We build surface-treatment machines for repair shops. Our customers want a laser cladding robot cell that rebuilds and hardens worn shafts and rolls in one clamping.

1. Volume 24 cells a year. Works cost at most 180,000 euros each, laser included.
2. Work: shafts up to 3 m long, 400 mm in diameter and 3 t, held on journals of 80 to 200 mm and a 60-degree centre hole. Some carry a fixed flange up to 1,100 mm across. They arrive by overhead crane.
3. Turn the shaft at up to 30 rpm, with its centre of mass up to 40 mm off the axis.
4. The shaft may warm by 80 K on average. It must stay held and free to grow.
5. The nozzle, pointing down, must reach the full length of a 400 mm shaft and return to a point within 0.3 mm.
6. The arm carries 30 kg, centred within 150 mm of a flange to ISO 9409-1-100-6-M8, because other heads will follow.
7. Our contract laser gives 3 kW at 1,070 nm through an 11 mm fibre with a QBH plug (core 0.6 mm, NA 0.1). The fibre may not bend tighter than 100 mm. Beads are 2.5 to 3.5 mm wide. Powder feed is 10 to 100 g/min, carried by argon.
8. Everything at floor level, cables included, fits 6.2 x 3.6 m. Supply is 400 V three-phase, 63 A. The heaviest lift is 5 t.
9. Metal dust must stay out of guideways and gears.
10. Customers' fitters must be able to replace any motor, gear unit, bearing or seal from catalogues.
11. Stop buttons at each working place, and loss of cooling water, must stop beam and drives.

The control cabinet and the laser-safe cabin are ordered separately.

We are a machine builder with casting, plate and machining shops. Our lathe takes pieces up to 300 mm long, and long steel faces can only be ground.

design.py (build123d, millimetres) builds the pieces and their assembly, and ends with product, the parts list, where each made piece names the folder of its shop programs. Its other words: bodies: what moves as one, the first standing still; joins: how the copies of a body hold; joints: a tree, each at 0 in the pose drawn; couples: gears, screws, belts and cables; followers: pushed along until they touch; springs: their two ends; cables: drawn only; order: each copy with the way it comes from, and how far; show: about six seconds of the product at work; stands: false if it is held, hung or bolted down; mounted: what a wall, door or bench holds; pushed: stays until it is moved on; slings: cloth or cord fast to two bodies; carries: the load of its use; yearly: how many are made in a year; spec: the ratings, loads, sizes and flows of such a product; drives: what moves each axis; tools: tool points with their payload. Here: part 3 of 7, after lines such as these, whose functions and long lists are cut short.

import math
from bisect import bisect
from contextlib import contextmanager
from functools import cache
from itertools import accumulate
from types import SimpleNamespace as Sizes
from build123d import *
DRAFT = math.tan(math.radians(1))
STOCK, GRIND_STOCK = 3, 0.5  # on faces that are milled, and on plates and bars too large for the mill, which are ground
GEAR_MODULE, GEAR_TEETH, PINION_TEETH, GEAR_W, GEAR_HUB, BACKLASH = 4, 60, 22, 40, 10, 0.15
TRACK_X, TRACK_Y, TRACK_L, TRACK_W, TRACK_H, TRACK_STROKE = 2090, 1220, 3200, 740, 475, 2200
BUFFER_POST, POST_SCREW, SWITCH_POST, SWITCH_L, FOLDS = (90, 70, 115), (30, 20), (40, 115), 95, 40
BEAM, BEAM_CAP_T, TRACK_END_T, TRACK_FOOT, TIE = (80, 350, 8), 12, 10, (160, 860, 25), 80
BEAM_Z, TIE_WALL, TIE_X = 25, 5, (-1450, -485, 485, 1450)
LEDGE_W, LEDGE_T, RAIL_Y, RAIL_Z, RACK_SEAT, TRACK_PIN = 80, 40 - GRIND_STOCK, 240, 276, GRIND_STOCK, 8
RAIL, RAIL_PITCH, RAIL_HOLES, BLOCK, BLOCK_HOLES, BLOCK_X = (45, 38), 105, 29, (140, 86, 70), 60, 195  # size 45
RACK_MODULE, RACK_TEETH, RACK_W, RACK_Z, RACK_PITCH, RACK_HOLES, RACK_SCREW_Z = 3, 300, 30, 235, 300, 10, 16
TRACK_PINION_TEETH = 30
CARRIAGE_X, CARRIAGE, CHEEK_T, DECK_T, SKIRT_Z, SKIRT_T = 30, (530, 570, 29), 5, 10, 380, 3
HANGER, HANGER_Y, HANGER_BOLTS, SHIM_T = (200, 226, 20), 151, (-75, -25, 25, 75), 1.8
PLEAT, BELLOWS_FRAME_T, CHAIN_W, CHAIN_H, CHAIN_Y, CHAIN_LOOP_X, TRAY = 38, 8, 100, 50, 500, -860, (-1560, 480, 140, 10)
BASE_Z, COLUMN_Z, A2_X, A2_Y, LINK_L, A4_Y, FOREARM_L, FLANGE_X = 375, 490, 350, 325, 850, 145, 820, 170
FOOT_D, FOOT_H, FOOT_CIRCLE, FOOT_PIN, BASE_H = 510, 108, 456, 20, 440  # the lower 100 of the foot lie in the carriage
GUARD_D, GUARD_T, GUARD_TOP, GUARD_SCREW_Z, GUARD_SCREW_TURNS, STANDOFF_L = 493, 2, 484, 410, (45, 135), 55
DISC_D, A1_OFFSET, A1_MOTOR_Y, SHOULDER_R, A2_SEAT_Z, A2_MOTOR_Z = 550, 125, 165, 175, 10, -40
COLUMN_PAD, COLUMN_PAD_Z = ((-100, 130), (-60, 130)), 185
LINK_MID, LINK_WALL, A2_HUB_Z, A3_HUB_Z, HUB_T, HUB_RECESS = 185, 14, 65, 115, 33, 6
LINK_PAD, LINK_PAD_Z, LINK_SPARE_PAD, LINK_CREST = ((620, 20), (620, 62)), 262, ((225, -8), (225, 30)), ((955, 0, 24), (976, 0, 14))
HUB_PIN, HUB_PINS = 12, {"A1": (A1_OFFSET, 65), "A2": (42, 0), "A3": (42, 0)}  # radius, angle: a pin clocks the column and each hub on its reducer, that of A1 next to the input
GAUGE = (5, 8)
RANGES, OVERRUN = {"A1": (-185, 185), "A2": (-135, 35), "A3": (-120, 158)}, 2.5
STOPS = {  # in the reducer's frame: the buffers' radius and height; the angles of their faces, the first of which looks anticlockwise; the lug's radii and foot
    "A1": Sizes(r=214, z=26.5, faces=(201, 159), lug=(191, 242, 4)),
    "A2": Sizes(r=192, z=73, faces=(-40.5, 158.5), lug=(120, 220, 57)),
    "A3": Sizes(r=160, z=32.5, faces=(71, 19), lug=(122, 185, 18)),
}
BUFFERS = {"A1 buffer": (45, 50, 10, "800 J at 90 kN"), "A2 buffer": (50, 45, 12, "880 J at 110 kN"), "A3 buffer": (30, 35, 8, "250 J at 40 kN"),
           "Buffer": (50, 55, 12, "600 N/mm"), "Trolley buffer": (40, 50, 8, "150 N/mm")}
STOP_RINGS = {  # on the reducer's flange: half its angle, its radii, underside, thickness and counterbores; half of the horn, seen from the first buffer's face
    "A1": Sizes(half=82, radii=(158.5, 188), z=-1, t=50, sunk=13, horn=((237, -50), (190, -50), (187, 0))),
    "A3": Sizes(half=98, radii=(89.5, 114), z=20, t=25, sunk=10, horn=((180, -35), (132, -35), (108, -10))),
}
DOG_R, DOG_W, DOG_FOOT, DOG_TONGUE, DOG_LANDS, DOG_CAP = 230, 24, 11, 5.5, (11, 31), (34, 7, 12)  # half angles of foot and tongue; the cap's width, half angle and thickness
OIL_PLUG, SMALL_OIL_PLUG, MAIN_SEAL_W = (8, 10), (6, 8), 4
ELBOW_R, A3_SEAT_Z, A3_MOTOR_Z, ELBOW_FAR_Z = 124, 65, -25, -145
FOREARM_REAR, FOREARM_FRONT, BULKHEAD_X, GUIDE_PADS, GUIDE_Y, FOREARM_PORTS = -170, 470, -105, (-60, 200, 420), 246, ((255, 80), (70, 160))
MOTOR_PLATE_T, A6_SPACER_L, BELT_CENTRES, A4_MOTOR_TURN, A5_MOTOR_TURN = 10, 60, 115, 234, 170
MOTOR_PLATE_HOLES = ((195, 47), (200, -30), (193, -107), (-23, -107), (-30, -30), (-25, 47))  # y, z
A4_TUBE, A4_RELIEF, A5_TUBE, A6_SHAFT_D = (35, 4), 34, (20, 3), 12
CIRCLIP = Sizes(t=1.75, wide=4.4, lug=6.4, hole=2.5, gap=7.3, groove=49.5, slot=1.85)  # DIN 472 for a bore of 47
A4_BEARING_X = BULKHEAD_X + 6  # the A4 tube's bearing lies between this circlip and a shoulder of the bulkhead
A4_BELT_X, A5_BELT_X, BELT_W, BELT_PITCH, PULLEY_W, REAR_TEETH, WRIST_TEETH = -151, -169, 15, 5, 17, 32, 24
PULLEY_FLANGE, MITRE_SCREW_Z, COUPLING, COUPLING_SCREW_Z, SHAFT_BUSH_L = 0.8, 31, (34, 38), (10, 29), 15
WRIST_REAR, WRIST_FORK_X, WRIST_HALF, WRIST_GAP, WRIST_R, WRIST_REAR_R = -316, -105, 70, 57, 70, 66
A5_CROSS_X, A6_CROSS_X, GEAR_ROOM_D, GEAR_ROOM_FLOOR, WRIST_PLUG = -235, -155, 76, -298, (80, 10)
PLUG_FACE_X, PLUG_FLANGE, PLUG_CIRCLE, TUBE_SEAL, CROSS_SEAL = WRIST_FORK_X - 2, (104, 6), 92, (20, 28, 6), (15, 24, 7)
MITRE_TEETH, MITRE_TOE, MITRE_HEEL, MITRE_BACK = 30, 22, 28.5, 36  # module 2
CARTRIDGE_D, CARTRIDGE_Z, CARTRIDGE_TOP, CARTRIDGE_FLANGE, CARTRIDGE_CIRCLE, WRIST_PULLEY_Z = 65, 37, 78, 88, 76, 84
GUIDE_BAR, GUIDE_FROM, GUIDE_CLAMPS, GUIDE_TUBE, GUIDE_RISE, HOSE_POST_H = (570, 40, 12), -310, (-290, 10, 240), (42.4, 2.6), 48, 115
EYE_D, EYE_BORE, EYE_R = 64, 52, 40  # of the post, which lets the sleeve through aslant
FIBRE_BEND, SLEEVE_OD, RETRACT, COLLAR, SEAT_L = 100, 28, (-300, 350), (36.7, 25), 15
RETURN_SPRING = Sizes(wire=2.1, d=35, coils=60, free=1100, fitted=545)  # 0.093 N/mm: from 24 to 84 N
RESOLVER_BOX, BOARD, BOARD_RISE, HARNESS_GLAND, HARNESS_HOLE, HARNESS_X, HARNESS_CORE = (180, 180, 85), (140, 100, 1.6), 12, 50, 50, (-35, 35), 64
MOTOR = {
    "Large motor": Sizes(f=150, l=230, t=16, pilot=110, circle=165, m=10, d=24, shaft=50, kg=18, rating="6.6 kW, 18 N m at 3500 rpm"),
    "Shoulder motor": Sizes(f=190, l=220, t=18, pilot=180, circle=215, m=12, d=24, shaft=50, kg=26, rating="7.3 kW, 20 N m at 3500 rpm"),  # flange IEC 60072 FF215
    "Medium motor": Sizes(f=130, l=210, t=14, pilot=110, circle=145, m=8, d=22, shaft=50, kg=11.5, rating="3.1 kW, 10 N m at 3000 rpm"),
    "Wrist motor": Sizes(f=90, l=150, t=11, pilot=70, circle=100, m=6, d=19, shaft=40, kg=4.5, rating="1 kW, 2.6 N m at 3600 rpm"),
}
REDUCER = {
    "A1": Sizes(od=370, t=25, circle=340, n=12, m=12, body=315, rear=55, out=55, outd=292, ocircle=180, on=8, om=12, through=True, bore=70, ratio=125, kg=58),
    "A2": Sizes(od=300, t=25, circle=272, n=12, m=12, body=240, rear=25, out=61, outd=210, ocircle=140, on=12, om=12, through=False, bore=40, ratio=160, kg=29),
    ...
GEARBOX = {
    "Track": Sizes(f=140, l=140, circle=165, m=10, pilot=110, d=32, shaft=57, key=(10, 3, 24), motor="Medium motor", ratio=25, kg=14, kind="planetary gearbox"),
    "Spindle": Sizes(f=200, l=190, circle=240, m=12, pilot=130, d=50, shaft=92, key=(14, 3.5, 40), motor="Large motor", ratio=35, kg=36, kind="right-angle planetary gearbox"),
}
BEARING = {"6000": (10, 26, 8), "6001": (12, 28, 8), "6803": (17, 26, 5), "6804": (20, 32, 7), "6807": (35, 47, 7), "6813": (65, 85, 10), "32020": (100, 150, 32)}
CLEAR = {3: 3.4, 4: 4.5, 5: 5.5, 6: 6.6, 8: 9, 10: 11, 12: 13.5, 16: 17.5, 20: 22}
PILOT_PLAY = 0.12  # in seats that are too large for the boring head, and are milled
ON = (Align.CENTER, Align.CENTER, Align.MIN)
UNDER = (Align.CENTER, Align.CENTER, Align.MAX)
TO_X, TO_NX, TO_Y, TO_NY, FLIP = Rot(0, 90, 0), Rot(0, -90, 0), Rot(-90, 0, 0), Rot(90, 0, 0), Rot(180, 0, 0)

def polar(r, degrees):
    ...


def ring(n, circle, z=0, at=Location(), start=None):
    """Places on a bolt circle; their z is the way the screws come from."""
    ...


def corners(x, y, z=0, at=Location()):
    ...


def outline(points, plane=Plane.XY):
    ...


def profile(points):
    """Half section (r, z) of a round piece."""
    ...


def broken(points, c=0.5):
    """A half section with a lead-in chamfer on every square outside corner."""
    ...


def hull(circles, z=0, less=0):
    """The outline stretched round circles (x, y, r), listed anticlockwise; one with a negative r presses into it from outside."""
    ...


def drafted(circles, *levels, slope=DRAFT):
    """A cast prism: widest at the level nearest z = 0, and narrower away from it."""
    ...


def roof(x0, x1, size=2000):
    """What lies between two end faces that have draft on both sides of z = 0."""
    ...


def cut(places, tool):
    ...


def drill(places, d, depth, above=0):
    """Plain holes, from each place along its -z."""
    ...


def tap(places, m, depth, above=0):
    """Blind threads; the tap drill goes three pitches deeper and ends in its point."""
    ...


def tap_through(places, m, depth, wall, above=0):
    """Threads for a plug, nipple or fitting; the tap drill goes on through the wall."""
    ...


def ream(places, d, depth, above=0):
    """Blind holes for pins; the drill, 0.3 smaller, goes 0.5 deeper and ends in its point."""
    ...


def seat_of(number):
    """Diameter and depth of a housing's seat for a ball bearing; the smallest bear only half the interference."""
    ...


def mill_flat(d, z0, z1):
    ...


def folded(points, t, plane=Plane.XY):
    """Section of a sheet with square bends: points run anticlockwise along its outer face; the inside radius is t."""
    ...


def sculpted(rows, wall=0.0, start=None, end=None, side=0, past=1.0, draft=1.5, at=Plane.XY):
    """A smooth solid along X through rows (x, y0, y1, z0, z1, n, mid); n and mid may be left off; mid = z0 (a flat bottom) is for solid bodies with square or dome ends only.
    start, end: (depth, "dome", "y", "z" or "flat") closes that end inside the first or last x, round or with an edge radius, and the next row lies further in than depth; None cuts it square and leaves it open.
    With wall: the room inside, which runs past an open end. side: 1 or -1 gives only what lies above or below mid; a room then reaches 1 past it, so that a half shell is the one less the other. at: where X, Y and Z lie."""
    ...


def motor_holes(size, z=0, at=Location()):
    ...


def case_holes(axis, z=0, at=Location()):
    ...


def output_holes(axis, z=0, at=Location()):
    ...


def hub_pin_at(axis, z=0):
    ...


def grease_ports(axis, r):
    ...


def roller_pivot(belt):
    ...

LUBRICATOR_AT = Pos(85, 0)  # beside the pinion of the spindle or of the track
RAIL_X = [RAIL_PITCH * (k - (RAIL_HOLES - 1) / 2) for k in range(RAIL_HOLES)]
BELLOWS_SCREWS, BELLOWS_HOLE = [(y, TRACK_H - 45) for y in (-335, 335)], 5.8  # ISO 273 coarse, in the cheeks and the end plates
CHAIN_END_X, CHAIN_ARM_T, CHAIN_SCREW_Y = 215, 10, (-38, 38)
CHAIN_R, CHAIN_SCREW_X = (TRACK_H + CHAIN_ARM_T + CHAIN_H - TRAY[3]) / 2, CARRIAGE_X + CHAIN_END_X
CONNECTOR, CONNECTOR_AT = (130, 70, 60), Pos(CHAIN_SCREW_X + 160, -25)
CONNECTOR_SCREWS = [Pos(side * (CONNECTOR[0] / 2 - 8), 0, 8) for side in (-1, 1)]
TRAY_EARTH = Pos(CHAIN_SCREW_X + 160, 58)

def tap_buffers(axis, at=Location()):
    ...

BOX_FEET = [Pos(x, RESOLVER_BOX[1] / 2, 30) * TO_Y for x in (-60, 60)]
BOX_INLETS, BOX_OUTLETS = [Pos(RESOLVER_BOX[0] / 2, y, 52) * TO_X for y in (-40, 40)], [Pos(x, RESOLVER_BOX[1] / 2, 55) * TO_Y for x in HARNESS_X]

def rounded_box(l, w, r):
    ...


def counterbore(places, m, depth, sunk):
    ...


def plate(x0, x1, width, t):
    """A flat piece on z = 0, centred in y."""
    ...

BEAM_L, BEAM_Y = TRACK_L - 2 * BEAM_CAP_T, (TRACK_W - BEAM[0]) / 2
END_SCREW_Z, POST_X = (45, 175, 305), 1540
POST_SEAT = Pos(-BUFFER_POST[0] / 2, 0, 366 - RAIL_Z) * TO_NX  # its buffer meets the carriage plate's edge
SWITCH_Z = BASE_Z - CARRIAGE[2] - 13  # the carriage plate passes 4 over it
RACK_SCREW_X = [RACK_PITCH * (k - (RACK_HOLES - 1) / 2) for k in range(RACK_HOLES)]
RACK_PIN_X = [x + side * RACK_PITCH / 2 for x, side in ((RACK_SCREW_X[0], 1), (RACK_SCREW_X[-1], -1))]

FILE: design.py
@cache
def make_beam_cap():
    with BuildPart() as part:
        Box(BEAM[0], BEAM[1], BEAM_CAP_T, align=ON)
        drill([Pos(0, z - BEAM[1] / 2) for z in END_SCREW_Z], 8, 0, BEAM_CAP_T)
    return part.part


def ledge(rack):
    with BuildPart() as part:
        Box(BEAM_L, LEDGE_W, LEDGE_T, align=UNDER)
        tap([Pos(x, -LEDGE_SHIFT) for x in RAIL_X], 12, 27)
        tap([p for end in (-1, 1) for p in corners(*POST_SCREW, 0, Pos(end * POST_X, 0))], 12, 28)
        if rack:
            seat = Pos(CARRIAGE_X, RACK_SEAT - LEDGE_W / 2, RACK_Z + RACK_SCREW_Z - RAIL_Z) * TO_NY
            drill([seat], 2 * BEAM_L, 0, RACK_SEAT)
            tap([seat * Pos(x, 0) for x in RACK_SCREW_X], 8, 12.5)
            ream([seat * Pos(x, 0) for x in RACK_PIN_X], TRACK_PIN, 12)
            ream(DATUM_PINS, TRACK_PIN, 15)
    return part.part


LEDGE_Y = TRACK_W / 2 - BEAM[0] - LEDGE_W / 2
LEDGE_SHIFT = LEDGE_Y - RAIL_Y
DATUM_PINS = [Pos(x + RAIL_PITCH / 2, (RAIL[0] + TRACK_PIN) / 2 - LEDGE_SHIFT) for x in RAIL_X[:-1:4]]  # the rear rail is pushed against them


@cache
def make_front_ledge():
    return ledge(False)


@cache
def make_rear_ledge():
    return ledge(True)


RACK_STEP = math.pi * RACK_MODULE
RACK_L = RACK_TEETH * RACK_STEP


@cache
def make_rack():
    """The pitch line is z = 0; the teeth point down."""
    lean = math.tan(math.radians(20))
    gap = lambda z: RACK_STEP / 4 + BACKLASH / 2 - z * lean
    tip, root = -RACK_MODULE, 1.25 * RACK_MODULE
    teeth = [(RACK_STEP * (k + 0.5) - RACK_L / 2 + side * gap(z), z) for k in range(RACK_TEETH) for side, z in ((-1, tip), (-1, root), (1, root), (1, tip))]
    with BuildPart() as part:
        extrude(outline([(-RACK_L / 2, tip), *teeth, (RACK_L / 2, tip), (RACK_L / 2, RACK_W + tip), (-RACK_L / 2, RACK_W + tip)], Plane.XZ), RACK_W, dir=(0, -1, 0))
        drill([Pos(x, 0, RACK_SCREW_Z) * TO_Y for x in RACK_SCREW_X], CLEAR[8], RACK_W)
        drill([Pos(x, 0, RACK_SCREW_Z) * TO_Y for x in RACK_PIN_X], TRACK_PIN, RACK_W)
    return part.part


END_HOLES = [Pos(j * BEAM_Y, BEAM_Z + z, TRACK_END_T) for j in (-1, 1) for z in END_SCREW_Z]
END_SWITCH = Pos(0, SWITCH_Z, TRACK_END_T)
END_BELLOWS = [Pos(y, z, TRACK_END_T) for y, z in BELLOWS_SCREWS]


@cache
def make_track_end():
    with BuildPart() as part:
        with Locations((0, (TRACK_H + BEAM_Z) / 2)):
            Box(TRACK_W, TRACK_H - BEAM_Z, TRACK_END_T, align=ON)
        drill(END_HOLES, CLEAR[8], TRACK_END_T)
        drill(END_BELLOWS, BELLOWS_HOLE, TRACK_END_T)
        drill([END_SWITCH], CLEAR[12], TRACK_END_T)
    return part.part


@cache
def make_buffer_post():
    """It stands on the ledge, and holds its buffer out beyond the cover's packed folds."""
    with BuildPart() as part:
        Box(*BUFFER_POST, align=ON)
        drill(corners(*POST_SCREW), CLEAR[12], 0, BUFFER_POST[2])
        tap([POST_SEAT], BUFFERS["Buffer"][2], 20)
    return part.part


@cache
def make_switch_post():
    d, length = SWITCH_POST
    with BuildPart() as part:
        Cylinder(d / 2, length, align=ON)
        tap([FLIP, Pos(0, 0, length)], 12, 22)
    return part.part


BLOCK_SCREWS = [p for at in corners(BLOCK_X, RAIL_Y) for p in corners(BLOCK_HOLES / 2, BLOCK_HOLES / 2, 0, at)]
HANGER_SCREWS = [Pos(x, HANGER_Y + HANGER[2] / 2) for x in HANGER_BOLTS]
CARRIAGE_EARTH = Pos(120, -120, -CARRIAGE[2]) * FLIP
FOOT_PINS = ring(2, FOOT_CIRCLE, start=0)
CHEEK_SCREW_Y, CHEEK_SCREW_Z = (-150, 0, 150), BASE_Z - 15


@cache
def make_carriage_plate():
    """Its top face is z = 0."""
    with BuildPart() as part:
        Box(*CARRIAGE, align=UNDER)
        drill(BLOCK_SCREWS, CLEAR[10], CARRIAGE[2])
        drill(HANGER_SCREWS, CLEAR[12], CARRIAGE[2])
        drill(ring(8, FOOT_CIRCLE), 16, CARRIAGE[2])
        drill(FOOT_PINS, FOOT_PIN, CARRIAGE[2])
        drill([Pos(0, -60)], 50, CARRIAGE[2])
        tap([CARRIAGE_EARTH], 6, 12)
        tap([Rot(0, 0, turn) * Pos(CARRIAGE[0] / 2, y, CHEEK_SCREW_Z - BASE_Z) * TO_X for turn in (0, 180) for y in CHEEK_SCREW_Y], 6, 13)
    return part.part


PINION_Z = RACK_Z - RACK_MODULE * TRACK_PINION_TEETH / 2
HANGER_TOP = BASE_Z - CARRIAGE[2] - SHIM_T - PINION_Z


@cache
def make_drive_hanger():
    """The pinion's axis is z; -y is up."""
    with BuildPart() as part:
        with Locations((0, HANGER[1] / 2 - HANGER_TOP)):
            Box(*HANGER, align=ON)
        drill([Location()], GEARBOX["Track"].pilot + PILOT_PLAY, 0, HANGER[2])
        drill(ring(4, GEARBOX["Track"].circle), 10, 0, HANGER[2])
        tap([Pos(x, -HANGER_TOP, HANGER[2] / 2) * TO_NY for x in HANGER_BOLTS], 12, 24)
        drill([LUBRICATOR_AT], 10, 0, HANGER[2])
    return part.part


@cache
def make_hanger_shim():
    """It is ground to the thickness that gives the pinion its backlash."""
    with BuildPart() as part:
        Box(HANGER[0], HANGER[2], SHIM_T, align=ON)
        drill([Pos(x, 0) for x in HANGER_BOLTS], CLEAR[12], 0, SHIM_T)
    return part.part


DECK_L, DECK_W, DECK_Z = CARRIAGE[0] + 2 * CHEEK_T, TRACK_W - 2 * SKIRT_T, TRACK_H - DECK_T
SKIRT_SCREW_X, CHAIN_ARM_Y, BOX_Y = (-210, -70, 70, 210), (290, 340), FOOT_D / 2 + 12
DECK_PORTS = [Pos(p.position.X, BOX_Y + p.position.Z, DECK_T) for p in BOX_OUTLETS]


@cache
def make_carriage_cheek():
    half = [(CARRIAGE[1] / 2, BASE_Z - CARRIAGE[2]), (CARRIAGE[1] / 2, SKIRT_Z), (DECK_W / 2, SKIRT_Z), (DECK_W / 2, DECK_Z)]
    with BuildPart() as part:
        extrude(outline(half + [(-x, y) for x, y in half[::-1]]), CHEEK_T)
        drill([Pos(y, CHEEK_SCREW_Z) for y in CHEEK_SCREW_Y], CLEAR[6], 0, CHEEK_T)
        drill([Pos(y, z) for y, z in BELLOWS_SCREWS], BELLOWS_HOLE, 0, CHEEK_T)
    return part.part


@cache
def make_carriage_deck():
    with BuildPart() as part:
        Box(DECK_L, DECK_W, DECK_T, align=ON)
        drill([Location()], FOOT_D + 4, 0, DECK_T)
        drill(DECK_PORTS, HARNESS_HOLE, DECK_T)
        drill([Pos(p.position.X, BOX_Y + p.position.Z) for p in BOX_FEET], CLEAR[6], 0, DECK_T)
        drill([Pos(CHAIN_END_X, y) for y in CHAIN_ARM_Y], 8, 0, DECK_T)
        tap([Rot(0, 0, turn) * Pos(x, DECK_W / 2, DECK_T / 2) * TO_Y for turn in (0, 180) for x in SKIRT_SCREW_X], 5, 9)
    return part.part


@cache
def make_carriage_skirt():
    with BuildPart() as part:
        with Locations((0, (TRACK_H + SKIRT_Z) / 2)):
            Box(DECK_L, TRACK_H - SKIRT_Z, SKIRT_T, align=ON)
        drill([Pos(x, TRACK_H - DECK_T / 2) for x in SKIRT_SCREW_X], CLEAR[5], 0, SKIRT_T)
    return part.part


@cache
def make_chain_arm():
    with BuildPart() as part:
        with BuildSketch():
            with Locations((0, (CHAIN_ARM_Y[0] + CHAIN_Y) / 2 + 15)):
                RectangleRounded(60, CHAIN_Y - CHAIN_ARM_Y[0] + 70, 5)
        extrude(amount=CHAIN_ARM_T)
        drill([Pos(0, y) for y in CHAIN_ARM_Y], CLEAR[8], 0, CHAIN_ARM_T)
        drill([Pos(0, CHAIN_Y + y) for y in CHAIN_SCREW_Y], 6, 0, CHAIN_ARM_T)
    return part.part


@cache
def make_chain_tray():
    with BuildPart() as part:
        plate(*TRAY)
        drill([Pos(CHAIN_SCREW_X, y) for y in CHAIN_SCREW_Y], 6, 0, TRAY[3])
        drill([CONNECTOR_AT * Pos(p.position.X, 0) for p in CONNECTOR_SCREWS], 5, 0, TRAY[3])
        drill([TRAY_EARTH], 6, 0, TRAY[3])
    return part.part


# ---------------------------------------------------------------- base and rotating column
GUARD_SEAT_R = GUARD_D / 2 - GUARD_T - STANDOFF_L
GUARD_SCREWS = [Rot(0, 0, turn) * Pos(0, 0, GUARD_SCREW_Z) * TO_X for turn in GUARD_SCREW_TURNS]
BASE_PORTS, BASE_DRAIN = [Pos(x, FOOT_D / 2, 45) * TO_Y for x in HARNESS_X], Pos(0, 0, BASE_H) * grease_ports("A1", 188.5)[1]


def base_skin():
    """Parted at the underside of the foot."""
    r, top = FOOT_D / 2, BASE_H + STOCK
    return Solid.revolve(profile([(0, -STOCK), (r, -STOCK), (r - 2, FOOT_H - 2), (r - 4, FOOT_H), (212, FOOT_H), (208, FOOT_H + 5), (187, top), (0, top)]), 360, Axis.Z)


def base_room(past=1):
    bore, top = REDUCER["A1"].body / 2 - STOCK, BASE_H + STOCK
    return Solid.revolve(profile([(0, -STOCK - past), (205 - 0.1 * past, -STOCK - past), (205, -STOCK), (205, 55), (189, 105), (171, 375), (bore, 395), (bore, top), (bore - 0.1 * past, top + past), (0, top + past)]), 360, Axis.Z)


@cache
def make_base():
    with BuildPart() as part:
        add(base_skin())
        add(base_room(), mode=Mode.SUBTRACT)
        drill([Location()], FOOT_D + 10, 10)
        drill([Pos(0, 0, BASE_H)], FOOT_D, 0, 10)
        drill([Pos(0, 0, BASE_H)], REDUCER["A1"].body + PILOT_PLAY, REDUCER["A1"].rear + 5)
        tap(case_holes("A1", BASE_H), 12, 24)
        drill(ring(8, FOOT_CIRCLE), CLEAR[16], 0, FOOT_H)
        drill(FOOT_PINS, FOOT_PIN, 0, FOOT_H)
        ream([Pos(0, 188.5, BASE_H - 20) * TO_Y], *GAUGE, 1)
        drill(BASE_PORTS, HARNESS_HOLE, 70)
        tap_through([BASE_DRAIN], OIL_PLUG[0], 12, 33, 1)
        seats = [Rot(0, 0, turn) * p * Pos(0, 0, GUARD_SEAT_R) for turn in (0, 180) for p in GUARD_SCREWS]
        tap(seats, 6, 11, 1)
    return part.part


GUARD_ANGLE, STRAP_ANGLE, STRAP_FOOT = 179.6, 68, 330  # a strap laps the top of each seam
STRAP_SCREWS = [(turn, z) for turn in (-28, 28) for z in (350, 420)]


def on_guard(spots, r):
    return [Rot(0, 0, turn) * Pos(r, 0, z) * TO_X for turn, z in spots]


@cache
def make_base_guard():
    r = GUARD_D / 2
    with BuildPart() as part:
        revolve(Rot(0, 0, 90 - GUARD_ANGLE / 2) * profile([(r - GUARD_T, FOOT_H), (r, FOOT_H), (r, GUARD_TOP), (r - GUARD_T, GUARD_TOP)]), Axis.Z, GUARD_ANGLE)
        drill([p * Pos(0, 0, r + 1) for p in GUARD_SCREWS], CLEAR[6], 5)
        drill(on_guard([(turn % 180, z) for turn, z in STRAP_SCREWS], r + 1), 4, 5)
    return part.part


@cache
def make_guard_strap():
    r = GUARD_D / 2 + GUARD_T
    with BuildPart() as part:
        revolve(Rot(0, 0, -STRAP_ANGLE / 2) * profile([(r - GUARD_T, STRAP_FOOT), (r, STRAP_FOOT), (r, GUARD_TOP), (r - GUARD_T, GUARD_TOP)]), Axis.Z, STRAP_ANGLE)
        drill(on_guard(STRAP_SCREWS, r + 1), CLEAR[4], 5)
    return part.part


UPWARD = Plane(x_dir=(0, 1, 0), z_dir=(0, 0, 1), origin=(0, 0, 0))
DOME = [(22, -255, 245, -60, 235, 2.3, 0), (70, -240, 222, -52, 208, 2.3, 0), (150, -208, 182, -46, 162, 2.3, 0), (220, -186, 142, -44, 122, 2.3, 0), (305, -165, 85, -42, 75, 2.3, 0)]
DOME_ROOM = [(50, -215, 198, -26, 188, 2.3, 0), (150, -182, 154, -26, 136, 2.3, 0), (220, -160, 114, -25, 96, 2.3, 0), (284, -140, 68, -22, 58, 2.3, 0)]
NECK = [(A2_X, A2_Y, SHOULDER_R), (135, 255, 30), (130, 47, 25), (232, 52, 30)]
NECK_POCKETS = [(152, 262, 20), (152, 75, 24), (228, 78, 24), (252, 138, 18)], [(200, 100, 15), (240, 90, 15), (335, 156, 14), (240, 160, 14)]
NECK_WINDOW, NECK_WINDOW_Z = [(295, 102, 18), (335, 132, 18)], -32  # it reaches below the parting, so it is milled
A1_FRAME, A2_FRAME = Pos(0, 5 - REDUCER["A1"].out, 0) * TO_Y, Pos(A2_X, A2_Y, A2_SEAT_Z)  # the reducers, in the column's frame
A1_MOTOR_AT, A2_MOTOR_AT = Pos(0, A1_MOTOR_Y, -A1_OFFSET) * TO_NY * Rot(0, 0, 180), Pos(A2_X, A2_Y, A2_MOTOR_Z)
DISC_HOLES = [Pos(x, 40, z) * TO_Y for x, z in ((-205, -145), (205, -145), (-252, -50), (-186, 182), (0, 256), (190, 182))]  # for lifting and clamping
COLUMN_EARTH = A2_MOTOR_AT * Pos(-108, 0) * FLIP
COLUMN_PAD_AT = Pos(sum(x for x, _ in COLUMN_PAD) / 2, COLUMN_PAD[0][1], COLUMN_PAD_Z)
COLUMN_PORT_Y, A1_BOSS_R, A2_BOSS_R, A2_PAD_R, A1_PAD = 110, 165, 156, 120, (95, -48)
DOG_AT, DOG_SLOT, DOG_LAND_W = Pos(0, DOG_LANDS[1]) * TO_Y * Rot(0, 0, 90), DOG_W + 0.4, DOG_CAP[0] + 2  # z is the axis of A1, and the dog lies on +x
DOG_TRAIL, DOG_T = RANGES["A1"][1] + OVERRUN - STOPS["A1"].faces[1] + DOG_FOOT, DOG_LANDS[1] - DOG_LANDS[0]
DOG_FOOT_R, DOG_FOOT_W = sum(STOPS["A1"].lug[:2]) / 2, STOPS["A1"].lug[1] - STOPS["A1"].lug[0]
# The horns of A2 are cast on the column. Seen from a buffer's face: the plan, with stock on the seat, and the side; then what is milled off
HORN_PLAN, HORN_SIDE, HORN_SEAT = [(214, -49, 8), (171, -49, 8), (146, -118, 14)], [(-30, 106), (-75, 106), (-140, 0), (-75, -25), (-30, -25)], (150, 240, 54)
COLUMN_PLUGS = [A2_MOTOR_AT * Pos(0, y) * FLIP for y in (-106, 106)]


def cone(at, r, z0, z1, slope=DRAFT):
    """A round boss or pocket with draft, of radius r at z0."""
    return Solid.make_cone(r, r - slope * abs(z1 - z0), abs(z1 - z0), Plane((*at, z0), z_dir=(0, 0, z1 - z0)))


def horn(turn, side):
    plan, flank = [(x, side * y, r) for x, y, r in HORN_PLAN][::side], outline([(side * y, z) for y, z in HORN_SIDE], Plane.YZ)
    return Pos(A2_X, A2_Y) * Rot(0, 0, turn) * (drafted(plan, -60, 0, 110) & Solid.extrude(flank, (250, 0, 0)))


@cache
def column_skin():
    """Parted on z = 0."""
    lens = lambda y0, y1: Rot(0, 0, 90) * roof(y0, y1, 400)
    with BuildPart() as part:
        add(TO_Y * Solid.make_cylinder(DISC_D / 2, 60) & lens(6, 36))
        add(TO_Y * Pos(0, 0, -10) * Solid.make_cylinder(A1_BOSS_R, 30) & lens(-STOCK - 2, 40))
        add(sculpted(DOME, end=(30, "dome"), at=UPWARD) & lens(0, 299))
        add(Pos(-110, COLUMN_PORT_Y) * TO_NX * Rot(0, 0, 90) * Solid.make_cylinder(43, 130) & roof(-226, 0))
        add(drafted(NECK, -115, 0, A2_SEAT_Z - 4))
        add(cone((A2_X, A2_Y), A2_BOSS_R, 0, A2_SEAT_Z + STOCK))
        add(drafted([(70, 36, 12), (70, A1_MOTOR_Y - 6, 12), (-70, A1_MOTOR_Y - 6, 12), (-70, 36, 12)], -208, -1) & TO_Y * Solid.make_cylinder(DOG_R - 20, 200))
        for turn, side in zip(STOPS["A2"].faces, (1, -1)):
            add(horn(turn, side))
        add(drafted([(x, y, 22) for x, y in COLUMN_PAD], 1, COLUMN_PAD_Z + STOCK))
        add(cone((A2_X, A2_Y), 136, -116, A2_MOTOR_Z + 2, 2 * DRAFT), mode=Mode.SUBTRACT)
        add(cone((A2_X, A2_Y), A2_PAD_R, A2_MOTOR_Z + 2, A2_MOTOR_Z - STOCK))
        for pocket in NECK_POCKETS:
            add(Pos(0, 0, -116) * drafted(pocket, 0, 68, slope=2 * DRAFT), mode=Mode.SUBTRACT)
    return part.part


@cache
def column_room(past=1):
    with BuildPart() as part:
        add(sculpted(DOME_ROOM, end=(22, "dome"), at=UPWARD))
        extrude(hull([(52, 64, 10), (52, 122, 10), (-52, 122, 10), (-52, 64, 10)], -186), 190)
        with Locations(Pos(0, 60, 0) * TO_NY):
            Cylinder(HARNESS_CORE / 2, 66 + past, align=ON)
        with Locations(Pos(-120, COLUMN_PORT_Y, 0) * TO_NX * Rot(0, 0, 90)):
            Cylinder(34, 160 + past, align=ON)
    return part.part

@cache
def make_column():
    a1, a2 = REDUCER["A1"], REDUCER["A2"]
    with BuildPart() as part:
        add(column_skin())
        add(column_room(), mode=Mode.SUBTRACT)
        under = TO_NY
        drill([under], 2 * A1_BOSS_R + 10, 0, 10)
        drill([under], a1.outd + PILOT_PLAY, 5)
        tap(output_holes("A1", -5, under), a1.om, 28)
        for d, depth in ((HUB_PIN, 17), (HUB_PIN - 0.3, 17.5)):
            drill([A1_FRAME * hub_pin_at("A1", a1.out) * FLIP], d, depth)
        extrude(hull(NECK_WINDOW, NECK_WINDOW_Z), A2_SEAT_Z - NECK_WINDOW_Z, dir=(0, 0, 1), mode=Mode.SUBTRACT)
        cut([Pos(-A1_PAD[0], A1_MOTOR_Y, -220)], Solid.make_box(2 * A1_PAD[0], 20, 220 + A1_PAD[1]))
        top = A1_MOTOR_AT * FLIP
        drill([top], MOTOR["Large motor"].pilot + PILOT_PLAY, 5)
        drill([top], 40, A1_MOTOR_Y)
        tap(motor_holes("Large motor", 0, top), 10, 22)
        tap([COLUMN_EARTH], 6, 12)
        drill([A2_FRAME], 2 * A2_BOSS_R + 4, 0, 10)
        drill([A2_FRAME], a2.body + PILOT_PLAY, a2.rear + 2)
        tap(case_holes("A2", 0, A2_FRAME), a2.m, 24)
        drill([A2_MOTOR_AT * FLIP], 2 * A2_PAD_R + 4, 0, 10)
        drill([A2_MOTOR_AT * FLIP], MOTOR["Shoulder motor"].pilot + PILOT_PLAY, 30)
        drill(motor_holes("Shoulder motor", 0, A2_MOTOR_AT * FLIP), MOTOR["Shoulder motor"].m, 30)
        drill([COLUMN_PAD_AT], 90, 0, 10)
        tap([Pos(*p, COLUMN_PAD_Z) for p in COLUMN_PAD], 8, 14)
        drill(DISC_HOLES, 11.5, 40)
        extrude(DOG_AT * dog_slot(DOG_SLOT), DOG_LANDS[1], dir=(0, -1, 0), mode=Mode.SUBTRACT)
        extrude(DOG_AT * cap_land(DOG_LAND_W), 5, dir=(0, 1, 0), mode=Mode.SUBTRACT)
        extrude(DOG_AT * foot_land(DOG_FOOT_W + 4), 8, dir=(0, -1, 0), mode=Mode.SUBTRACT)
        near, far, foot = HORN_SEAT
        for turn, side in zip(STOPS["A2"].faces, (1, -1)):
            with Locations(Pos(A2_X, A2_Y, foot) * Rot(0, 0, turn) * Pos((near + far) / 2, side * (10 - BUFFERS["A2 buffer"][1]))):
                Box(far - near, 20, 60, align=ON, mode=Mode.SUBTRACT)
        tap_buffers("A2", A2_FRAME)
        tap_through(COLUMN_PLUGS, OIL_PLUG[0], 12, 24)
        ream([Pos(-DISC_D / 2, 21, 0) * TO_NX, Pos(A2_X + SHOULDER_R, A2_Y, -12) * TO_X], *GAUGE, 1)
    return part.part


def arc_band(r, width, half, z=0):
    """A round-ended arc about z, whose ends have their centres half degrees either side of +x."""
    w, on = width / 2, lambda turn, out, along=0: (Rot(0, 0, turn) * Pos(r + out, along, z)).position
    flanks = [[on(turn, out) for turn in (-half, 0, half)] for out in (-w, w)]
    ends = [[on(side * half, -w), on(side * half, 0, side * w), on(side * half, w)] for side in (-1, 1)]
    return Face(Wire([Edge.make_three_point_arc(*points) for points in flanks + ends]))


def dog_slot(width):
    return arc_band(DOG_R, width, DOG_TRAIL + DOG_TONGUE)


def cap_land(width):
    return arc_band(DOG_R, width, DOG_TRAIL + DOG_CAP[1])


def foot_land(width):
    return arc_band(DOG_FOOT_R, width, DOG_TRAIL + DOG_FOOT, -DOG_T)


DOG_SCREWS = [Rot(0, 0, turn) * Pos(DOG_R, 0) for turn in (-DOG_TONGUE, 0, DOG_TONGUE)]
DOG_SHOULDER, DOG_SOLE = -DOG_T - 0.2, STOPS["A1"].lug[2] + BASE_H - COLUMN_Z - DOG_LANDS[1]


@cache
def make_a1_dog():
    """Its tongue hangs in the column's slot by the cap on z = 0; the two ends of its foot meet the buffers."""
    inner, outer, _ = STOPS["A1"].lug
    with BuildPart() as part:
        revolve(Rot(0, 0, -DOG_FOOT) * profile([(inner, DOG_SOLE), (outer, DOG_SOLE), (outer, DOG_SHOULDER), (inner, DOG_SHOULDER)]), Axis.Z, 2 * DOG_FOOT)
        extrude(arc_band(DOG_R, DOG_W, DOG_TONGUE), -DOG_SHOULDER, dir=(0, 0, -1))
        tap(DOG_SCREWS, 12, 26)
    return part.part


@cache
def make_dog_cap():
    width, half, t = DOG_CAP
    with BuildPart() as part:
        extrude(arc_band(DOG_R, width, half), t, dir=(0, 0, 1))
        drill(DOG_SCREWS, CLEAR[12], 0, t)
    return part.part


def stop_holes(axis):
    """Which of the reducer's screws also hold its stop."""
    n, middle = REDUCER[axis].n, sum(STOPS[axis].faces) / 2
    return [k for k in range(n) if abs((360 * (k + 0.5) / n - middle + 180) % 360 - 180) < STOP_RINGS[axis].half]


@cache
def horned_ring(axis):
    """In the reducer's frame."""
    s, stop, (first, second) = REDUCER[axis], STOP_RINGS[axis], STOPS[axis].faces
    (inner, outer), top = stop.radii, stop.z + stop.t
    flanks = [[tuple((Rot(0, 0, turn) * Pos(x, side * y)).position)[:2] for x, y in stop.horn] for turn, side in ((first, 1), (second, -1))]
    with BuildPart() as part:
        extrude(outline(flanks[0] + flanks[1][::-1], Plane.XY.offset(stop.z)), stop.t, dir=(0, 0, 1))
        drill([Pos(0, 0, top)], 2 * inner, stop.t)
        revolve(Rot(0, 0, (first + second) / 2 - stop.half) * profile([(inner, stop.z), (outer, stop.z), (outer, top), (inner, top)]), Axis.Z, 2 * stop.half)
        if stop.z < s.t:
            drill([Pos(0, 0, s.t)], 2 * outer + 1, s.t - stop.z)  # the horn reaches down beside the flange
        counterbore([case_holes(axis, top)[k] for k in stop_holes(axis)], s.m, stop.t, stop.sunk)
        tap_buffers(axis)
    return part.part


def make_a1_stop():
    return horned_ring("A1")


def make_a3_stop():
    return horned_ring("A3")


CONDUIT_AT, CONDUIT_HOLE, BRACKET_TOP, BRACKET_FLANGE, BRACKET_SHEET = (-345, COLUMN_PAD_Z - 38), 40, 300, 70, 6
BRACKET_WEB = [(-440, 218), (-170, 218), (-125, 170), (-125, 112), (-45, 112)]  # its lower edge


@cache
def make_column_bracket():
    """In the column's frame, with its back on z = 0."""
    t = BRACKET_SHEET
    with BuildPart() as part:
        (rear, _), *_, (front, foot) = BRACKET_WEB
        extrude(folded([(BRACKET_TOP, -BRACKET_FLANGE), (BRACKET_TOP, t), (foot, t)], t, Plane.YZ.offset(rear)), front - rear, dir=(1, 0, 0))
        extrude(outline([*BRACKET_WEB[:-1], (rear, foot)]), 2 * t, both=True, mode=Mode.SUBTRACT)
        drill([Pos(*p, t) for p in COLUMN_PAD], CLEAR[8], t)
        drill([Pos(CONDUIT_AT[0], BRACKET_TOP, CONDUIT_AT[1] - COLUMN_PAD_Z) * TO_Y], CONDUIT_HOLE, t)
    return part.part


# ---------------------------------------------------------------- link arm
LINK = [(-170, -168, 168, 112, 255, 4, LINK_MID), (20, -166, 166, 112, 258, 4, LINK_MID), (150, -135, 140, 112, 262, 4, LINK_MID), (300, -108, 120, 112, 262, 4, LINK_MID),
        (560, -102, 112, 116, 260, 4, LINK_MID), (740, -112, 116, 124, 258, 4, LINK_MID), (835, -124, 124, 128, 255, 4, LINK_MID), (976, -125, 125, 128, 255, 4, LINK_MID)]
LINK_ENDS = dict(start=(170, "z"), end=(125, "z"), draft=2.5)
LINK_HUBS = {"A2": Sizes(x=0, z=A2_HUB_Z, r=156, seat=83, window=[(-4, 0, 102), (42, 0, 92)]), "A3": Sizes(x=LINK_L, z=A3_HUB_Z, r=114, seat=73, window=[(LINK_L, 0, 96), (LINK_L - 26, 0, 92)])}
LINK_LUGS = {"A2": (A2_SEAT_Z, 124), "A3": (A3_SEAT_Z, LINK_MID)}  # the reducer's seat, and the lug's root
LINK_EARTH = Pos(-15, -30, A2_HUB_Z + HUB_T) * Rot(0, 0, 180)
HUB_DIMPLE, LINK_CLAMPS = (26, 6), [p for hub in LINK_HUBS.values() for p in ring(3, 28, hub.z + HUB_T, Pos(hub.x, 0))]  # it is screwed down here for machining


def link_lug(axis):
    """Its two flanks meet the buffers at the ends of the joint's travel."""
    s, (seat, root), (low, high), c = STOPS[axis], LINK_LUGS[axis], RANGES[axis], 6
    turns = (s.faces[0] + high + OVERRUN, s.faces[1] + low - OVERRUN) if axis == "A2" else (s.faces[0] - low + OVERRUN, s.faces[1] - high - OVERRUN)
    (inner, outer, foot), lean = s.lug, DRAFT * (root - seat - s.z)
    spots = [Rot(0, 0, turn) * Pos(r, side * c) for turn, side, radii in zip(turns, (1, -1), ((inner + c, outer - c), (outer - c, inner + c))) for r in radii]
    return Pos(LINK_HUBS[axis].x, 0, root) * drafted([(p.position.X, p.position.Y, c + lean) for p in spots], 0, seat + foot - root)


@cache
def link_arm_skin():
    with BuildPart() as part:
        add(sculpted(LINK, **LINK_ENDS))
        for axis, hub in LINK_HUBS.items():
            add(cone((hub.x, 0), hub.r + 2.5, LINK_MID - 8, hub.z - STOCK, 2.5 * DRAFT))
            add(link_lug(axis))
            add(cone((hub.x, 0), HUB_DIMPLE[0], hub.z - STOCK, hub.z + HUB_RECESS + HUB_DIMPLE[1], 0.1), mode=Mode.SUBTRACT)
        for pad in (LINK_PAD, LINK_SPARE_PAD):
            add(Pos(0, 0, LINK_MID + 20) * drafted([(x, y, 18) for x, y in pad], 0, LINK_PAD_Z + STOCK - LINK_MID - 20))
        add(Pos(0, 0, LINK_MID) * drafted(LINK_CREST, -32, 0, 10, slope=2.5 * DRAFT))
    return part.part


@cache
def link_arm_room():
    a2, a3 = LINK_HUBS.values()
    with BuildPart() as part:
        add(sculpted(LINK, LINK_WALL, **LINK_ENDS))
        add(cone((a2.x, 0), 134, LINK_MID - 12, a2.z + HUB_T + STOCK, 0.1))
        add(cone((a3.x, 0), 118, a3.z, a3.z + HUB_T + STOCK, 0.4), mode=Mode.SUBTRACT)
        for hub in (a2, a3):
            add(Pos(0, 0, LINK_MID + 10) * drafted(hub.window, 0, 100))
            add(cone((hub.x, 0), HUB_DIMPLE[0], hub.z + HUB_T + STOCK + 1, hub.z + HUB_T - HUB_DIMPLE[1], 0.1))
    return part.part


@cache
def make_link_arm():
    with BuildPart() as part:
        add(link_arm_skin())
        add(link_arm_room(), mode=Mode.SUBTRACT)
        for axis, hub in LINK_HUBS.items():
            s, face = REDUCER[axis], Pos(hub.x, 0, hub.z)
            drill([face], 2 * hub.r + 4, 10)
            drill([face], s.outd + PILOT_PLAY, 0, HUB_RECESS)
            drill([face * Pos(0, 0, HUB_T)], 2 * hub.seat, 0, 10)
            drill(output_holes(axis, 0, face), CLEAR[s.om], 0, HUB_T)
            drill([face * hub_pin_at(axis)], HUB_PIN, 0, HUB_T)
            ream([face * Pos(0, -hub.r, 11) * TO_NY], *GAUGE, 1)
        drill(LINK_CLAMPS, CLEAR[6], HUB_T)
        tap([LINK_EARTH], 6, 12)
        drill([Pos(LINK_PAD[0][0], (LINK_PAD[0][1] + LINK_PAD[1][1]) / 2, LINK_PAD_Z)], 84, 0, 10)
        tap([Pos(*p, LINK_PAD_Z) for p in LINK_PAD], 6, 11.5)
    return part.part


@cache
def make_link_bracket():
    with BuildPart() as part:
        with BuildSketch():
            with Locations((LINK_PAD[0][0], 130)):
                RectangleRounded(72, 260, 6)
        extrude(amount=BRACKET_SHEET)
        drill([Pos(*p) for p in LINK_PAD], CLEAR[6], 0, BRACKET_SHEET)
        drill([Pos(LINK_PAD[0][0] + x, 235) for x in (-18, 18)], 7, 0, BRACKET_SHEET)  # for a cable tie
    return part.part


# ---------------------------------------------------------------- forearm
FOREARM = [(-180, -38, 208, -142, 66, 6, 0), (-100, -42, 210, -138, 64, 5, 0), (0, -50, 215, -112, 60, 3.5, 0), (120, -62, 228, -100, 64, 3, 0), (220, -28, 236, -92, 84, 2.6, 0),
           (310, 48, 232, -86, 86, 2.2, 0), (400, 63, 227, -82, 82, 2, 0), (480, 65, 225, -80, 80, 2, 0)]
FOREARM_ROOM = [(-220, -22, 193, -128, 52, 6, 0), (-100, -28, 196, -125, 51, 5, 0), (0, -36, 200, -98, 46, 3.5, 0), (120, -47, 214, -86, 50, 3, 0), (220, -10, 222, -78, 70, 2.6, 0),
                (310, 66, 217, -72, 72, 2.2, 0), (390, 80, 210, -65, 65, 2, 0), (435, 88, 202, -57, 57, 2, 0), (520, 88, 202, -57, 57, 2, 0)]
A3_FRAME, A3_MOTOR_AT, A4_FRAME = Pos(0, 0, A3_SEAT_Z), Pos(0, 0, A3_MOTOR_Z), Pos(FOREARM_FRONT, A4_Y, 0) * TO_X
PLATE_FRAME = Pos(FOREARM_REAR, 0, 0) * TO_NX  # the motor plate: its x is the forearm's z
PLATE_SCREWS = [Pos(z, y) for y, z in MOTOR_PLATE_HOLES]
WRIST_MOTORS = {axis: Pos(polar(BELT_CENTRES, turn)[1], A4_Y + polar(BELT_CENTRES, turn)[0]) for axis, turn in (("A4", A4_MOTOR_TURN), ("A5", A5_MOTOR_TURN))} | {"A6": Pos(0, A4_Y)}
ELBOW_CUP_R, ELBOW_FACE_R, PORT_HOLE_D = 100, 126, 44
A4_BEARING_AT = Pos(A4_BEARING_X, A4_Y, 0) * TO_NX
BELT_PORT = Pos(-135, 135, 66)  # the belts are looked at through it
FOREARM_PLUGS = [A3_MOTOR_AT * Pos(0, y) * FLIP for y in (-71, 71)]
# It is screwed down for machining opposite each port, where a plug closes the hole, and through the bulkhead
FOREARM_CLAMPS, BULKHEAD_CLAMPS = [Pos(*FOREARM_PORTS[0], -85.5) * FLIP, Pos(*FOREARM_PORTS[1], 57.5)], [Pos(BULKHEAD_X, A4_Y + y, z) * TO_NX for y, z in ((0, -34), (34, 0), (0, 34))]
MOTOR_BELTS = {axis: Pos(0, A4_Y) * TO_X * Rot(0, 0, 90 + turn) for axis, turn in (("A4", A4_MOTOR_TURN), ("A5", A5_MOTOR_TURN))}
PLATE_ROLLERS = {axis: PLATE_FRAME.inverse() * at * Pos(0, 0, FOREARM_REAR) * roller_pivot("Motor belt") for axis, at in MOTOR_BELTS.items()}


@cache
def forearm_skin():
    """Parted on z = 0."""
    with BuildPart() as part:
        add(sculpted(FOREARM) & roof(FOREARM_REAR - 4.5, FOREARM_FRONT + 3.5))
        revolve(profile([(0, ELBOW_FAR_Z), (ELBOW_R - 3, ELBOW_FAR_Z), (ELBOW_R, 0), (ELBOW_R - 1.5, A3_SEAT_Z + STOCK), (0, A3_SEAT_Z + STOCK)]), Axis.Z)
        for x in GUIDE_PADS:
            add(drafted([(x, 200, 15), (x, GUIDE_Y - 9, 14)], -16, 0, 16, slope=2 * DRAFT))
        add(cone((0, 0), ELBOW_CUP_R + 2, ELBOW_FAR_Z - 1, A3_MOTOR_Z - STOCK), mode=Mode.SUBTRACT)
        revolve(profile([(0, 2), (76, 2), (78, 41), (83.5, 41), (84.5, 90), (0, 90)]), Axis.Z, mode=Mode.SUBTRACT)
    return part.part


@cache
def forearm_room():
    with BuildPart() as part:
        add(sculpted(FOREARM_ROOM))
        Cylinder(ELBOW_R - 4, 400, mode=Mode.SUBTRACT)
        cut([Pos(BULKHEAD_X, 70, -50)], Solid.make_box(17, 200, 200))
        with Locations(Pos(BULKHEAD_X + 8, A4_Y, 0) * TO_X):
            Cylinder(20.5, 40)
    return part.part


@cache
def make_forearm():
    a3, a4 = REDUCER["A3"], REDUCER["A4"]
    with BuildPart() as part:
        add(forearm_skin())
        add(forearm_room(), mode=Mode.SUBTRACT)
        drill([A3_FRAME], 2 * ELBOW_FACE_R, 0, 30)
        drill([A3_FRAME], a3.body + PILOT_PLAY, a3.rear + 2)
        tap(case_holes("A3", 0, A3_FRAME), a3.m, 18)
        drill([A3_MOTOR_AT * FLIP], 2 * ELBOW_CUP_R - 16, 0, 10)
        drill([A3_MOTOR_AT * FLIP], MOTOR["Medium motor"].pilot + PILOT_PLAY, 35)
        tap(motor_holes("Medium motor", 0, A3_MOTOR_AT * FLIP), 8, 18)
        drill([A4_FRAME], 200, 0, 10)
        drill([A4_FRAME], a4.body + PILOT_PLAY, a4.rear + 12)
        tap(case_holes("A4", 0, A4_FRAME), a4.m, 15)
        drill([PLATE_FRAME * Pos(-38, 85)], 400, 0, 10)
        tap([PLATE_FRAME * p for p in PLATE_SCREWS], 6, 14)
        drill([A4_BEARING_AT], *seat_of("6807"), A4_BEARING_X - BULKHEAD_X)
        drill([A4_BEARING_AT], CIRCLIP.groove, 0, CIRCLIP.slot)
        cut([Pos(x - 20, GUIDE_Y, -20) for x in GUIDE_PADS], Solid.make_box(40, 10, 40))
        tap([Pos(x, GUIDE_Y, 0) * TO_Y for x in GUIDE_PADS], 8, 15)
        drill([Pos(*FOREARM_PORTS[0], 95), Pos(*FOREARM_PORTS[1], -115) * FLIP], PORT_HOLE_D, 65)
        drill([BELT_PORT], PORT_HOLE_D, 20)
        tap_through(FOREARM_PLUGS, OIL_PLUG[0], 12, 28)
        drill(FOREARM_CLAMPS, OIL_PLUG[0], 18, 4)
        drill(BULKHEAD_CLAMPS, CLEAR[6], 20)
        ream([Pos(0, 1 - ELBOW_R, A3_SEAT_Z - 15) * TO_NY, Pos(FOREARM_FRONT - 15, A4_Y - 80.5, 0) * TO_NY], *GAUGE, 1)
    return part.part


PLATE_EARTH = Pos(-85, 160)
MOTOR_PLATE = [(34, 174, 34), (-108, 174, 34), (-108, -4, 34), (34, -4, 34)]


@cache
def make_motor_plate():
    t = MOTOR_PLATE_T
    with BuildPart() as part:
        extrude(hull(MOTOR_PLATE), t)
        drill(PLATE_SCREWS, CLEAR[6], 0, t)
        drill(list(PLATE_ROLLERS.values()), CLEAR[8], t)
        for axis, at in WRIST_MOTORS.items():
            drill([at], 23 if axis == "A6" else MOTOR["Wrist motor"].pilot, 0, t)
            drill(motor_holes("Wrist motor", 0, at), 6, 0, t)
        drill([PLATE_EARTH], 6, 0, t)
        drill([WRIST_MOTORS["A6"] * FLIP], *seat_of("6803"))
    return part.part


@cache
def make_motor_spacer():
    s = MOTOR["Wrist motor"]
    with BuildPart() as part:
        extrude(hull(rounded_box(s.f, s.f, 9)), A6_SPACER_L)
        drill([Location()], s.pilot, 0, A6_SPACER_L)
        drill(motor_holes("Wrist motor"), 7.5, 0, A6_SPACER_L)
        drill([SPACER_PORT], 8, 14)
    return part.part


# The three wrist drive shafts, one inside the other; their z is the forearm's x. Each is ground down at one end, so that
# its bearing there sits on a full round, or, on the A4 tube, is pressed over its own seat only. flats: diameter, from, to
PLUG_X, TUBE_JOURNAL_X, COUPLING_X = PLUG_FACE_X - WRIST_PLUG[1], FOREARM_REAR + 0.5, FOREARM_REAR - MOTOR_PLATE_T - 1 - COUPLING[1]
A4_END, A5_END, A6_END, A6_REAR = FOREARM_FRONT - 15, FOREARM_L + A5_CROSS_X - MITRE_TOE, FOREARM_L + PLUG_X - 0.5, COUPLING_X + COUPLING[1] / 2 + 2
DRIVE_SHAFTS = {
    "A4": Sizes(d=A4_TUBE[0], wall=A4_TUBE[1], rear=A4_BELT_X, front=A4_END, ground=(A4_RELIEF, A4_BEARING_X + BEARING["6807"][2] + 1, A4_END),
                flats=((A4_TUBE[0], A4_BELT_X, A4_BELT_X + PULLEY_W), (A4_RELIEF, A4_END - 30, A4_END))),
    "A5": Sizes(d=A5_TUBE[0], wall=A5_TUBE[1], rear=FOREARM_REAR - 6, front=A5_END, ground=(BEARING["6803"][0], FOREARM_REAR - 6, TUBE_JOURNAL_X),
                flats=((A5_TUBE[0], TUBE_JOURNAL_X, A5_BELT_X + PULLEY_W), (A5_TUBE[0], A5_END + MITRE_TOE - MITRE_BACK, A5_END))),
    "A6": Sizes(d=A6_SHAFT_D, wall=0, rear=A6_REAR, front=A6_END + 8, ground=(BEARING["6000"][0], A6_END, A6_END + 8),
                flats=((A6_SHAFT_D, A6_REAR, COUPLING_X + COUPLING[1]), (A6_SHAFT_D, FOREARM_L + A6_CROSS_X + MITRE_TOE, A6_END))),
}
SPACER_PORT = Pos(-MOTOR["Wrist motor"].f / 2, 0, FOREARM_REAR - MOTOR_PLATE_T - COUPLING_X - COUPLING_SCREW_Z[0]) * TO_NX  # for the key of the coupling's set screw
SHAFT_LEAD = 0.5  # on the full end; the ground-down end is deburred


@cache
def drive_shaft(axis):
    s = DRIVE_SHAFTS[axis]
    (d, z0, z1), r, bore, c = s.ground, s.d / 2, s.d / 2 - s.wall if s.wall else 0, SHAFT_LEAD
    if z0 == s.rear:
        outside = [(d / 2, z0), (d / 2, z1), (r, z1 + r - d / 2), (r, s.front - c), (r - c, s.front)]
    else:
        outside = [(r - c, s.rear), (r, s.rear + c), (r, z0 - r + d / 2), (d / 2, z0), (d / 2, z1)]
    with BuildPart() as part:
        revolve(profile([(bore, s.rear), *outside, (bore, s.front)]), Axis.Z)
        for flat in s.flats:
            mill_flat(*flat)
    return part.part


def make_a4_tube():
    return drive_shaft("A4")


def make_a5_tube():
    return drive_shaft("A5")


def make_a6_shaft():
    return drive_shaft("A6")


@cache
def make_guide_bar():
    with BuildPart() as part:
        plate(GUIDE_FROM, GUIDE_FROM + GUIDE_BAR[0], *GUIDE_BAR[1:])
        drill([Pos(x, 0) for x in GUIDE_PADS[:2] + GUIDE_CLAMPS], CLEAR[8], 0, GUIDE_BAR[2])
    return part.part


HOSE_EYE_R, HOSE_EYE_T = GUIDE_TUBE[0] / 2 + 8, 20


def hose_eye(rise, r):
    return [(0, rise, r), (-14, 6, 6), (14, 6, 6)]


@cache
def make_guide_clamp():
    with BuildPart() as part:
        extrude(hull(hose_eye(GUIDE_RISE, HOSE_EYE_R)), HOSE_EYE_T / 2, both=True)
        drill([Pos(0, GUIDE_RISE, HOSE_EYE_T / 2)], GUIDE_TUBE[0] + 0.1, HOSE_EYE_T)
        drill([Pos(0, GUIDE_RISE + HOSE_EYE_R) * TO_Y], 5, HOSE_EYE_R)
        tap([TO_NY], 8, 15)
    return part.part


POST_OUTLINE = [(0, HOSE_POST_H, EYE_R), (-32, HOSE_POST_H - 64, -18), (-12, 6, 6), (12, 6, 6), (32, HOSE_POST_H - 64, -18)]


@cache
def make_hose_post():
    with BuildPart() as part:
        extrude(hull(POST_OUTLINE), HOSE_EYE_T / 2, both=True)
        drill([Pos(0, HOSE_POST_H, HOSE_EYE_T / 2)], EYE_D, HOSE_EYE_T)
        tap([TO_NY], 8, 15)
    return part.part


GUIDE_TUBE_L = GUIDE_BAR[0] + 30


@cache
def make_guide_tube():
    with BuildPart() as part:
        Cylinder(GUIDE_TUBE[0] / 2, GUIDE_TUBE_L, align=ON)
        drill([Location()], GUIDE_TUBE[0] - 2 * GUIDE_TUBE[1], 0, GUIDE_TUBE_L)
    return part.part


SEAT_R = GUIDE_TUBE[0] / 2 + 0.05
SPRING_SEAT = broken([(SEAT_R, -SEAT_L), (SEAT_R + 3, -SEAT_L), (SEAT_R + 3, 8), (SEAT_R - 1, 8), (SLEEVE_OD / 2 + 1.5, 2), (SLEEVE_OD / 2 + 1.5, 0), (SEAT_R, 0)])


@cache
def make_spring_seat():
    """It caps the guide tube, whose end is z = 0."""
    with BuildPart() as part:
        revolve(profile(SPRING_SEAT), Axis.Z)
    return part.part


@cache
def make_return_spring():
    s = RETURN_SPRING
    with BuildPart() as part:
        Cylinder(s.d / 2, s.fitted, align=ON)
        drill([Location()], s.d - 2 * s.wire, 0, s.fitted)
    return part.part


# ---------------------------------------------------------------- wrist, from the wrist centre
WRIST_OUTLINE = [(0, 0, WRIST_R), (A5_CROSS_X, 0, WRIST_REAR_R)]
COVER_SCREWS = [Pos(WRIST_R - 7, 0), Pos(A5_CROSS_X - WRIST_REAR_R + 7, 0)] + [Pos(x, j * (WRIST_R - 7 - (WRIST_R - WRIST_REAR_R) * x / A5_CROSS_X)) for x in (0, -118, A5_CROSS_X) for j in (-1, 1)]
WRIST_BACK = Pos(WRIST_REAR, 0, 0) * TO_NX
CROSS_FRAMES = {"A5": Pos(A5_CROSS_X, 0, 0), "A6": Pos(A6_CROSS_X, 0, 0) * FLIP}
A5_FRAME = Pos(0, 0, WRIST_HALF + REDUCER["A5"].t) * FLIP
CROSS_BORE_END = 15
PLUG_FACE, A5_GAUGE = Pos(PLUG_FACE_X, 0, 0) * TO_X, FLIP * Pos(35, 35)
WRIST_ROLLERS = {axis: at * Pos(0, 0, WRIST_HALF) * roller_pivot(f"{axis} belt") for axis, at in CROSS_FRAMES.items()}
WRIST_PLUGS = [Pos((A5_CROSS_X + A6_CROSS_X) / 2, j * (WRIST_REAR_R + 2), 0) * way for j, way in ((1, TO_Y), (-1, TO_NY))]
A5_PLUGS = [A5_FRAME * p for p in grease_ports("A5", WRIST_R + 0.5)]


@cache
def wrist_skin():
    """Parted on z = 0."""
    with BuildPart() as part:
        add(drafted([(x, y, r + 2) for x, y, r in WRIST_OUTLINE], -WRIST_HALF - STOCK, 0, WRIST_HALF + STOCK))
        add(Pos(WRIST_REAR - 10, 0, 0) * TO_X * Rot(0, 0, 90) * Solid.make_cylinder(64, 80) & roof(WRIST_REAR - 3.5, 0))
    return part.part


@cache
def wrist_room():
    with BuildPart() as part:
        add(drafted([(100, 100, 10), (WRIST_FORK_X + 9, 100, 10), (WRIST_FORK_X + 9, -100, 10), (100, -100, 10)], -WRIST_GAP, 0, WRIST_GAP))
        with Locations(Pos(GEAR_ROOM_FLOOR, 0, 0) * TO_X * Rot(0, 0, 90)):
            Cylinder(GEAR_ROOM_D / 2, 220, align=ON)
    return part.part

@cache
def make_wrist_housing():
    a4, a5 = REDUCER["A4"], REDUCER["A5"]
    with BuildPart() as part:
        add(wrist_skin())
        add(wrist_room(), mode=Mode.SUBTRACT)
        for side in (Location(), FLIP):
            drill([side * Pos(-120, 0, WRIST_HALF)], 500, 0, 10)
            tap([side * p * Pos(0, 0, WRIST_HALF) for p in COVER_SCREWS], 4, 8.5)
        for at in CROSS_FRAMES.values():
            drill([at * Pos(0, 0, WRIST_HALF)], CARTRIDGE_D, WRIST_HALF - CROSS_BORE_END)
            tap(ring(4, CARTRIDGE_CIRCLE, WRIST_HALF, at), 4, 9.5)
        drill([Pos(0, 0, WRIST_HALF)], a5.body, 20)
        tap(case_holes("A5", WRIST_HALF), a5.m, 9.2)
        drill([FLIP * Pos(0, 0, WRIST_HALF)], *seat_of("6813"))
        drill([FLIP * Pos(0, 0, WRIST_HALF)], 79, 20)
        drill([WRIST_BACK], 140, 0, 10)
        drill([WRIST_BACK], a4.outd, 4)
        drill([WRIST_BACK * Pos(0, 0, -4)], *seat_of("6804"), 4)
        drill([WRIST_BACK], TUBE_SEAL[1], 25)
        drill(output_holes("A4", 0, WRIST_BACK), CLEAR[a4.om], 25)
        drill([PLUG_FACE], PLUG_FLANGE[0] + 1, 0, 5)
        drill([PLUG_FACE], WRIST_PLUG[0], WRIST_PLUG[1] + 1)
        tap(ring(4, PLUG_CIRCLE, 0, PLUG_FACE), 4, 11.5)
        tap(list(WRIST_ROLLERS.values()), 6, 14)
        tap_through(WRIST_PLUGS, OIL_PLUG[0], 12, 32, 2)
        tap_through(A5_PLUGS, SMALL_OIL_PLUG[0], 10, 29, 1)
        drill([A5_GAUGE * Pos(0, 0, WRIST_HALF)], GAUGE[0], 14)
        ream([Pos(WRIST_REAR + 8, -64, 0) * TO_NY], *GAUGE, 1)
    return part.part


PLUG_TOP = WRIST_PLUG[1] + PLUG_FLANGE[1]
WRIST_PLUG_PROFILE = broken([(0, BEARING["6000"][2] + 1), (10, BEARING["6000"][2] + 1), (10, BEARING["6000"][2]), (seat_of("6000")[0] / 2, BEARING["6000"][2]), (seat_of("6000")[0] / 2, 0),
                             (WRIST_PLUG[0] / 2 - 0.03, 0), (WRIST_PLUG[0] / 2 - 0.03, WRIST_PLUG[1]), (PLUG_FLANGE[0] / 2, WRIST_PLUG[1]), (PLUG_FLANGE[0] / 2, PLUG_TOP), (0, PLUG_TOP)])


@cache
def make_wrist_plug():
    with BuildPart() as part:
        revolve(profile(WRIST_PLUG_PROFILE), Axis.Z)
        drill(ring(4, PLUG_CIRCLE, PLUG_TOP), CLEAR[4], PLUG_FLANGE[1])
        drill(ring(2, PLUG_CIRCLE, PLUG_TOP, start=0), 4, PLUG_FLANGE[1])  # two of its screws jack it off
    return part.part
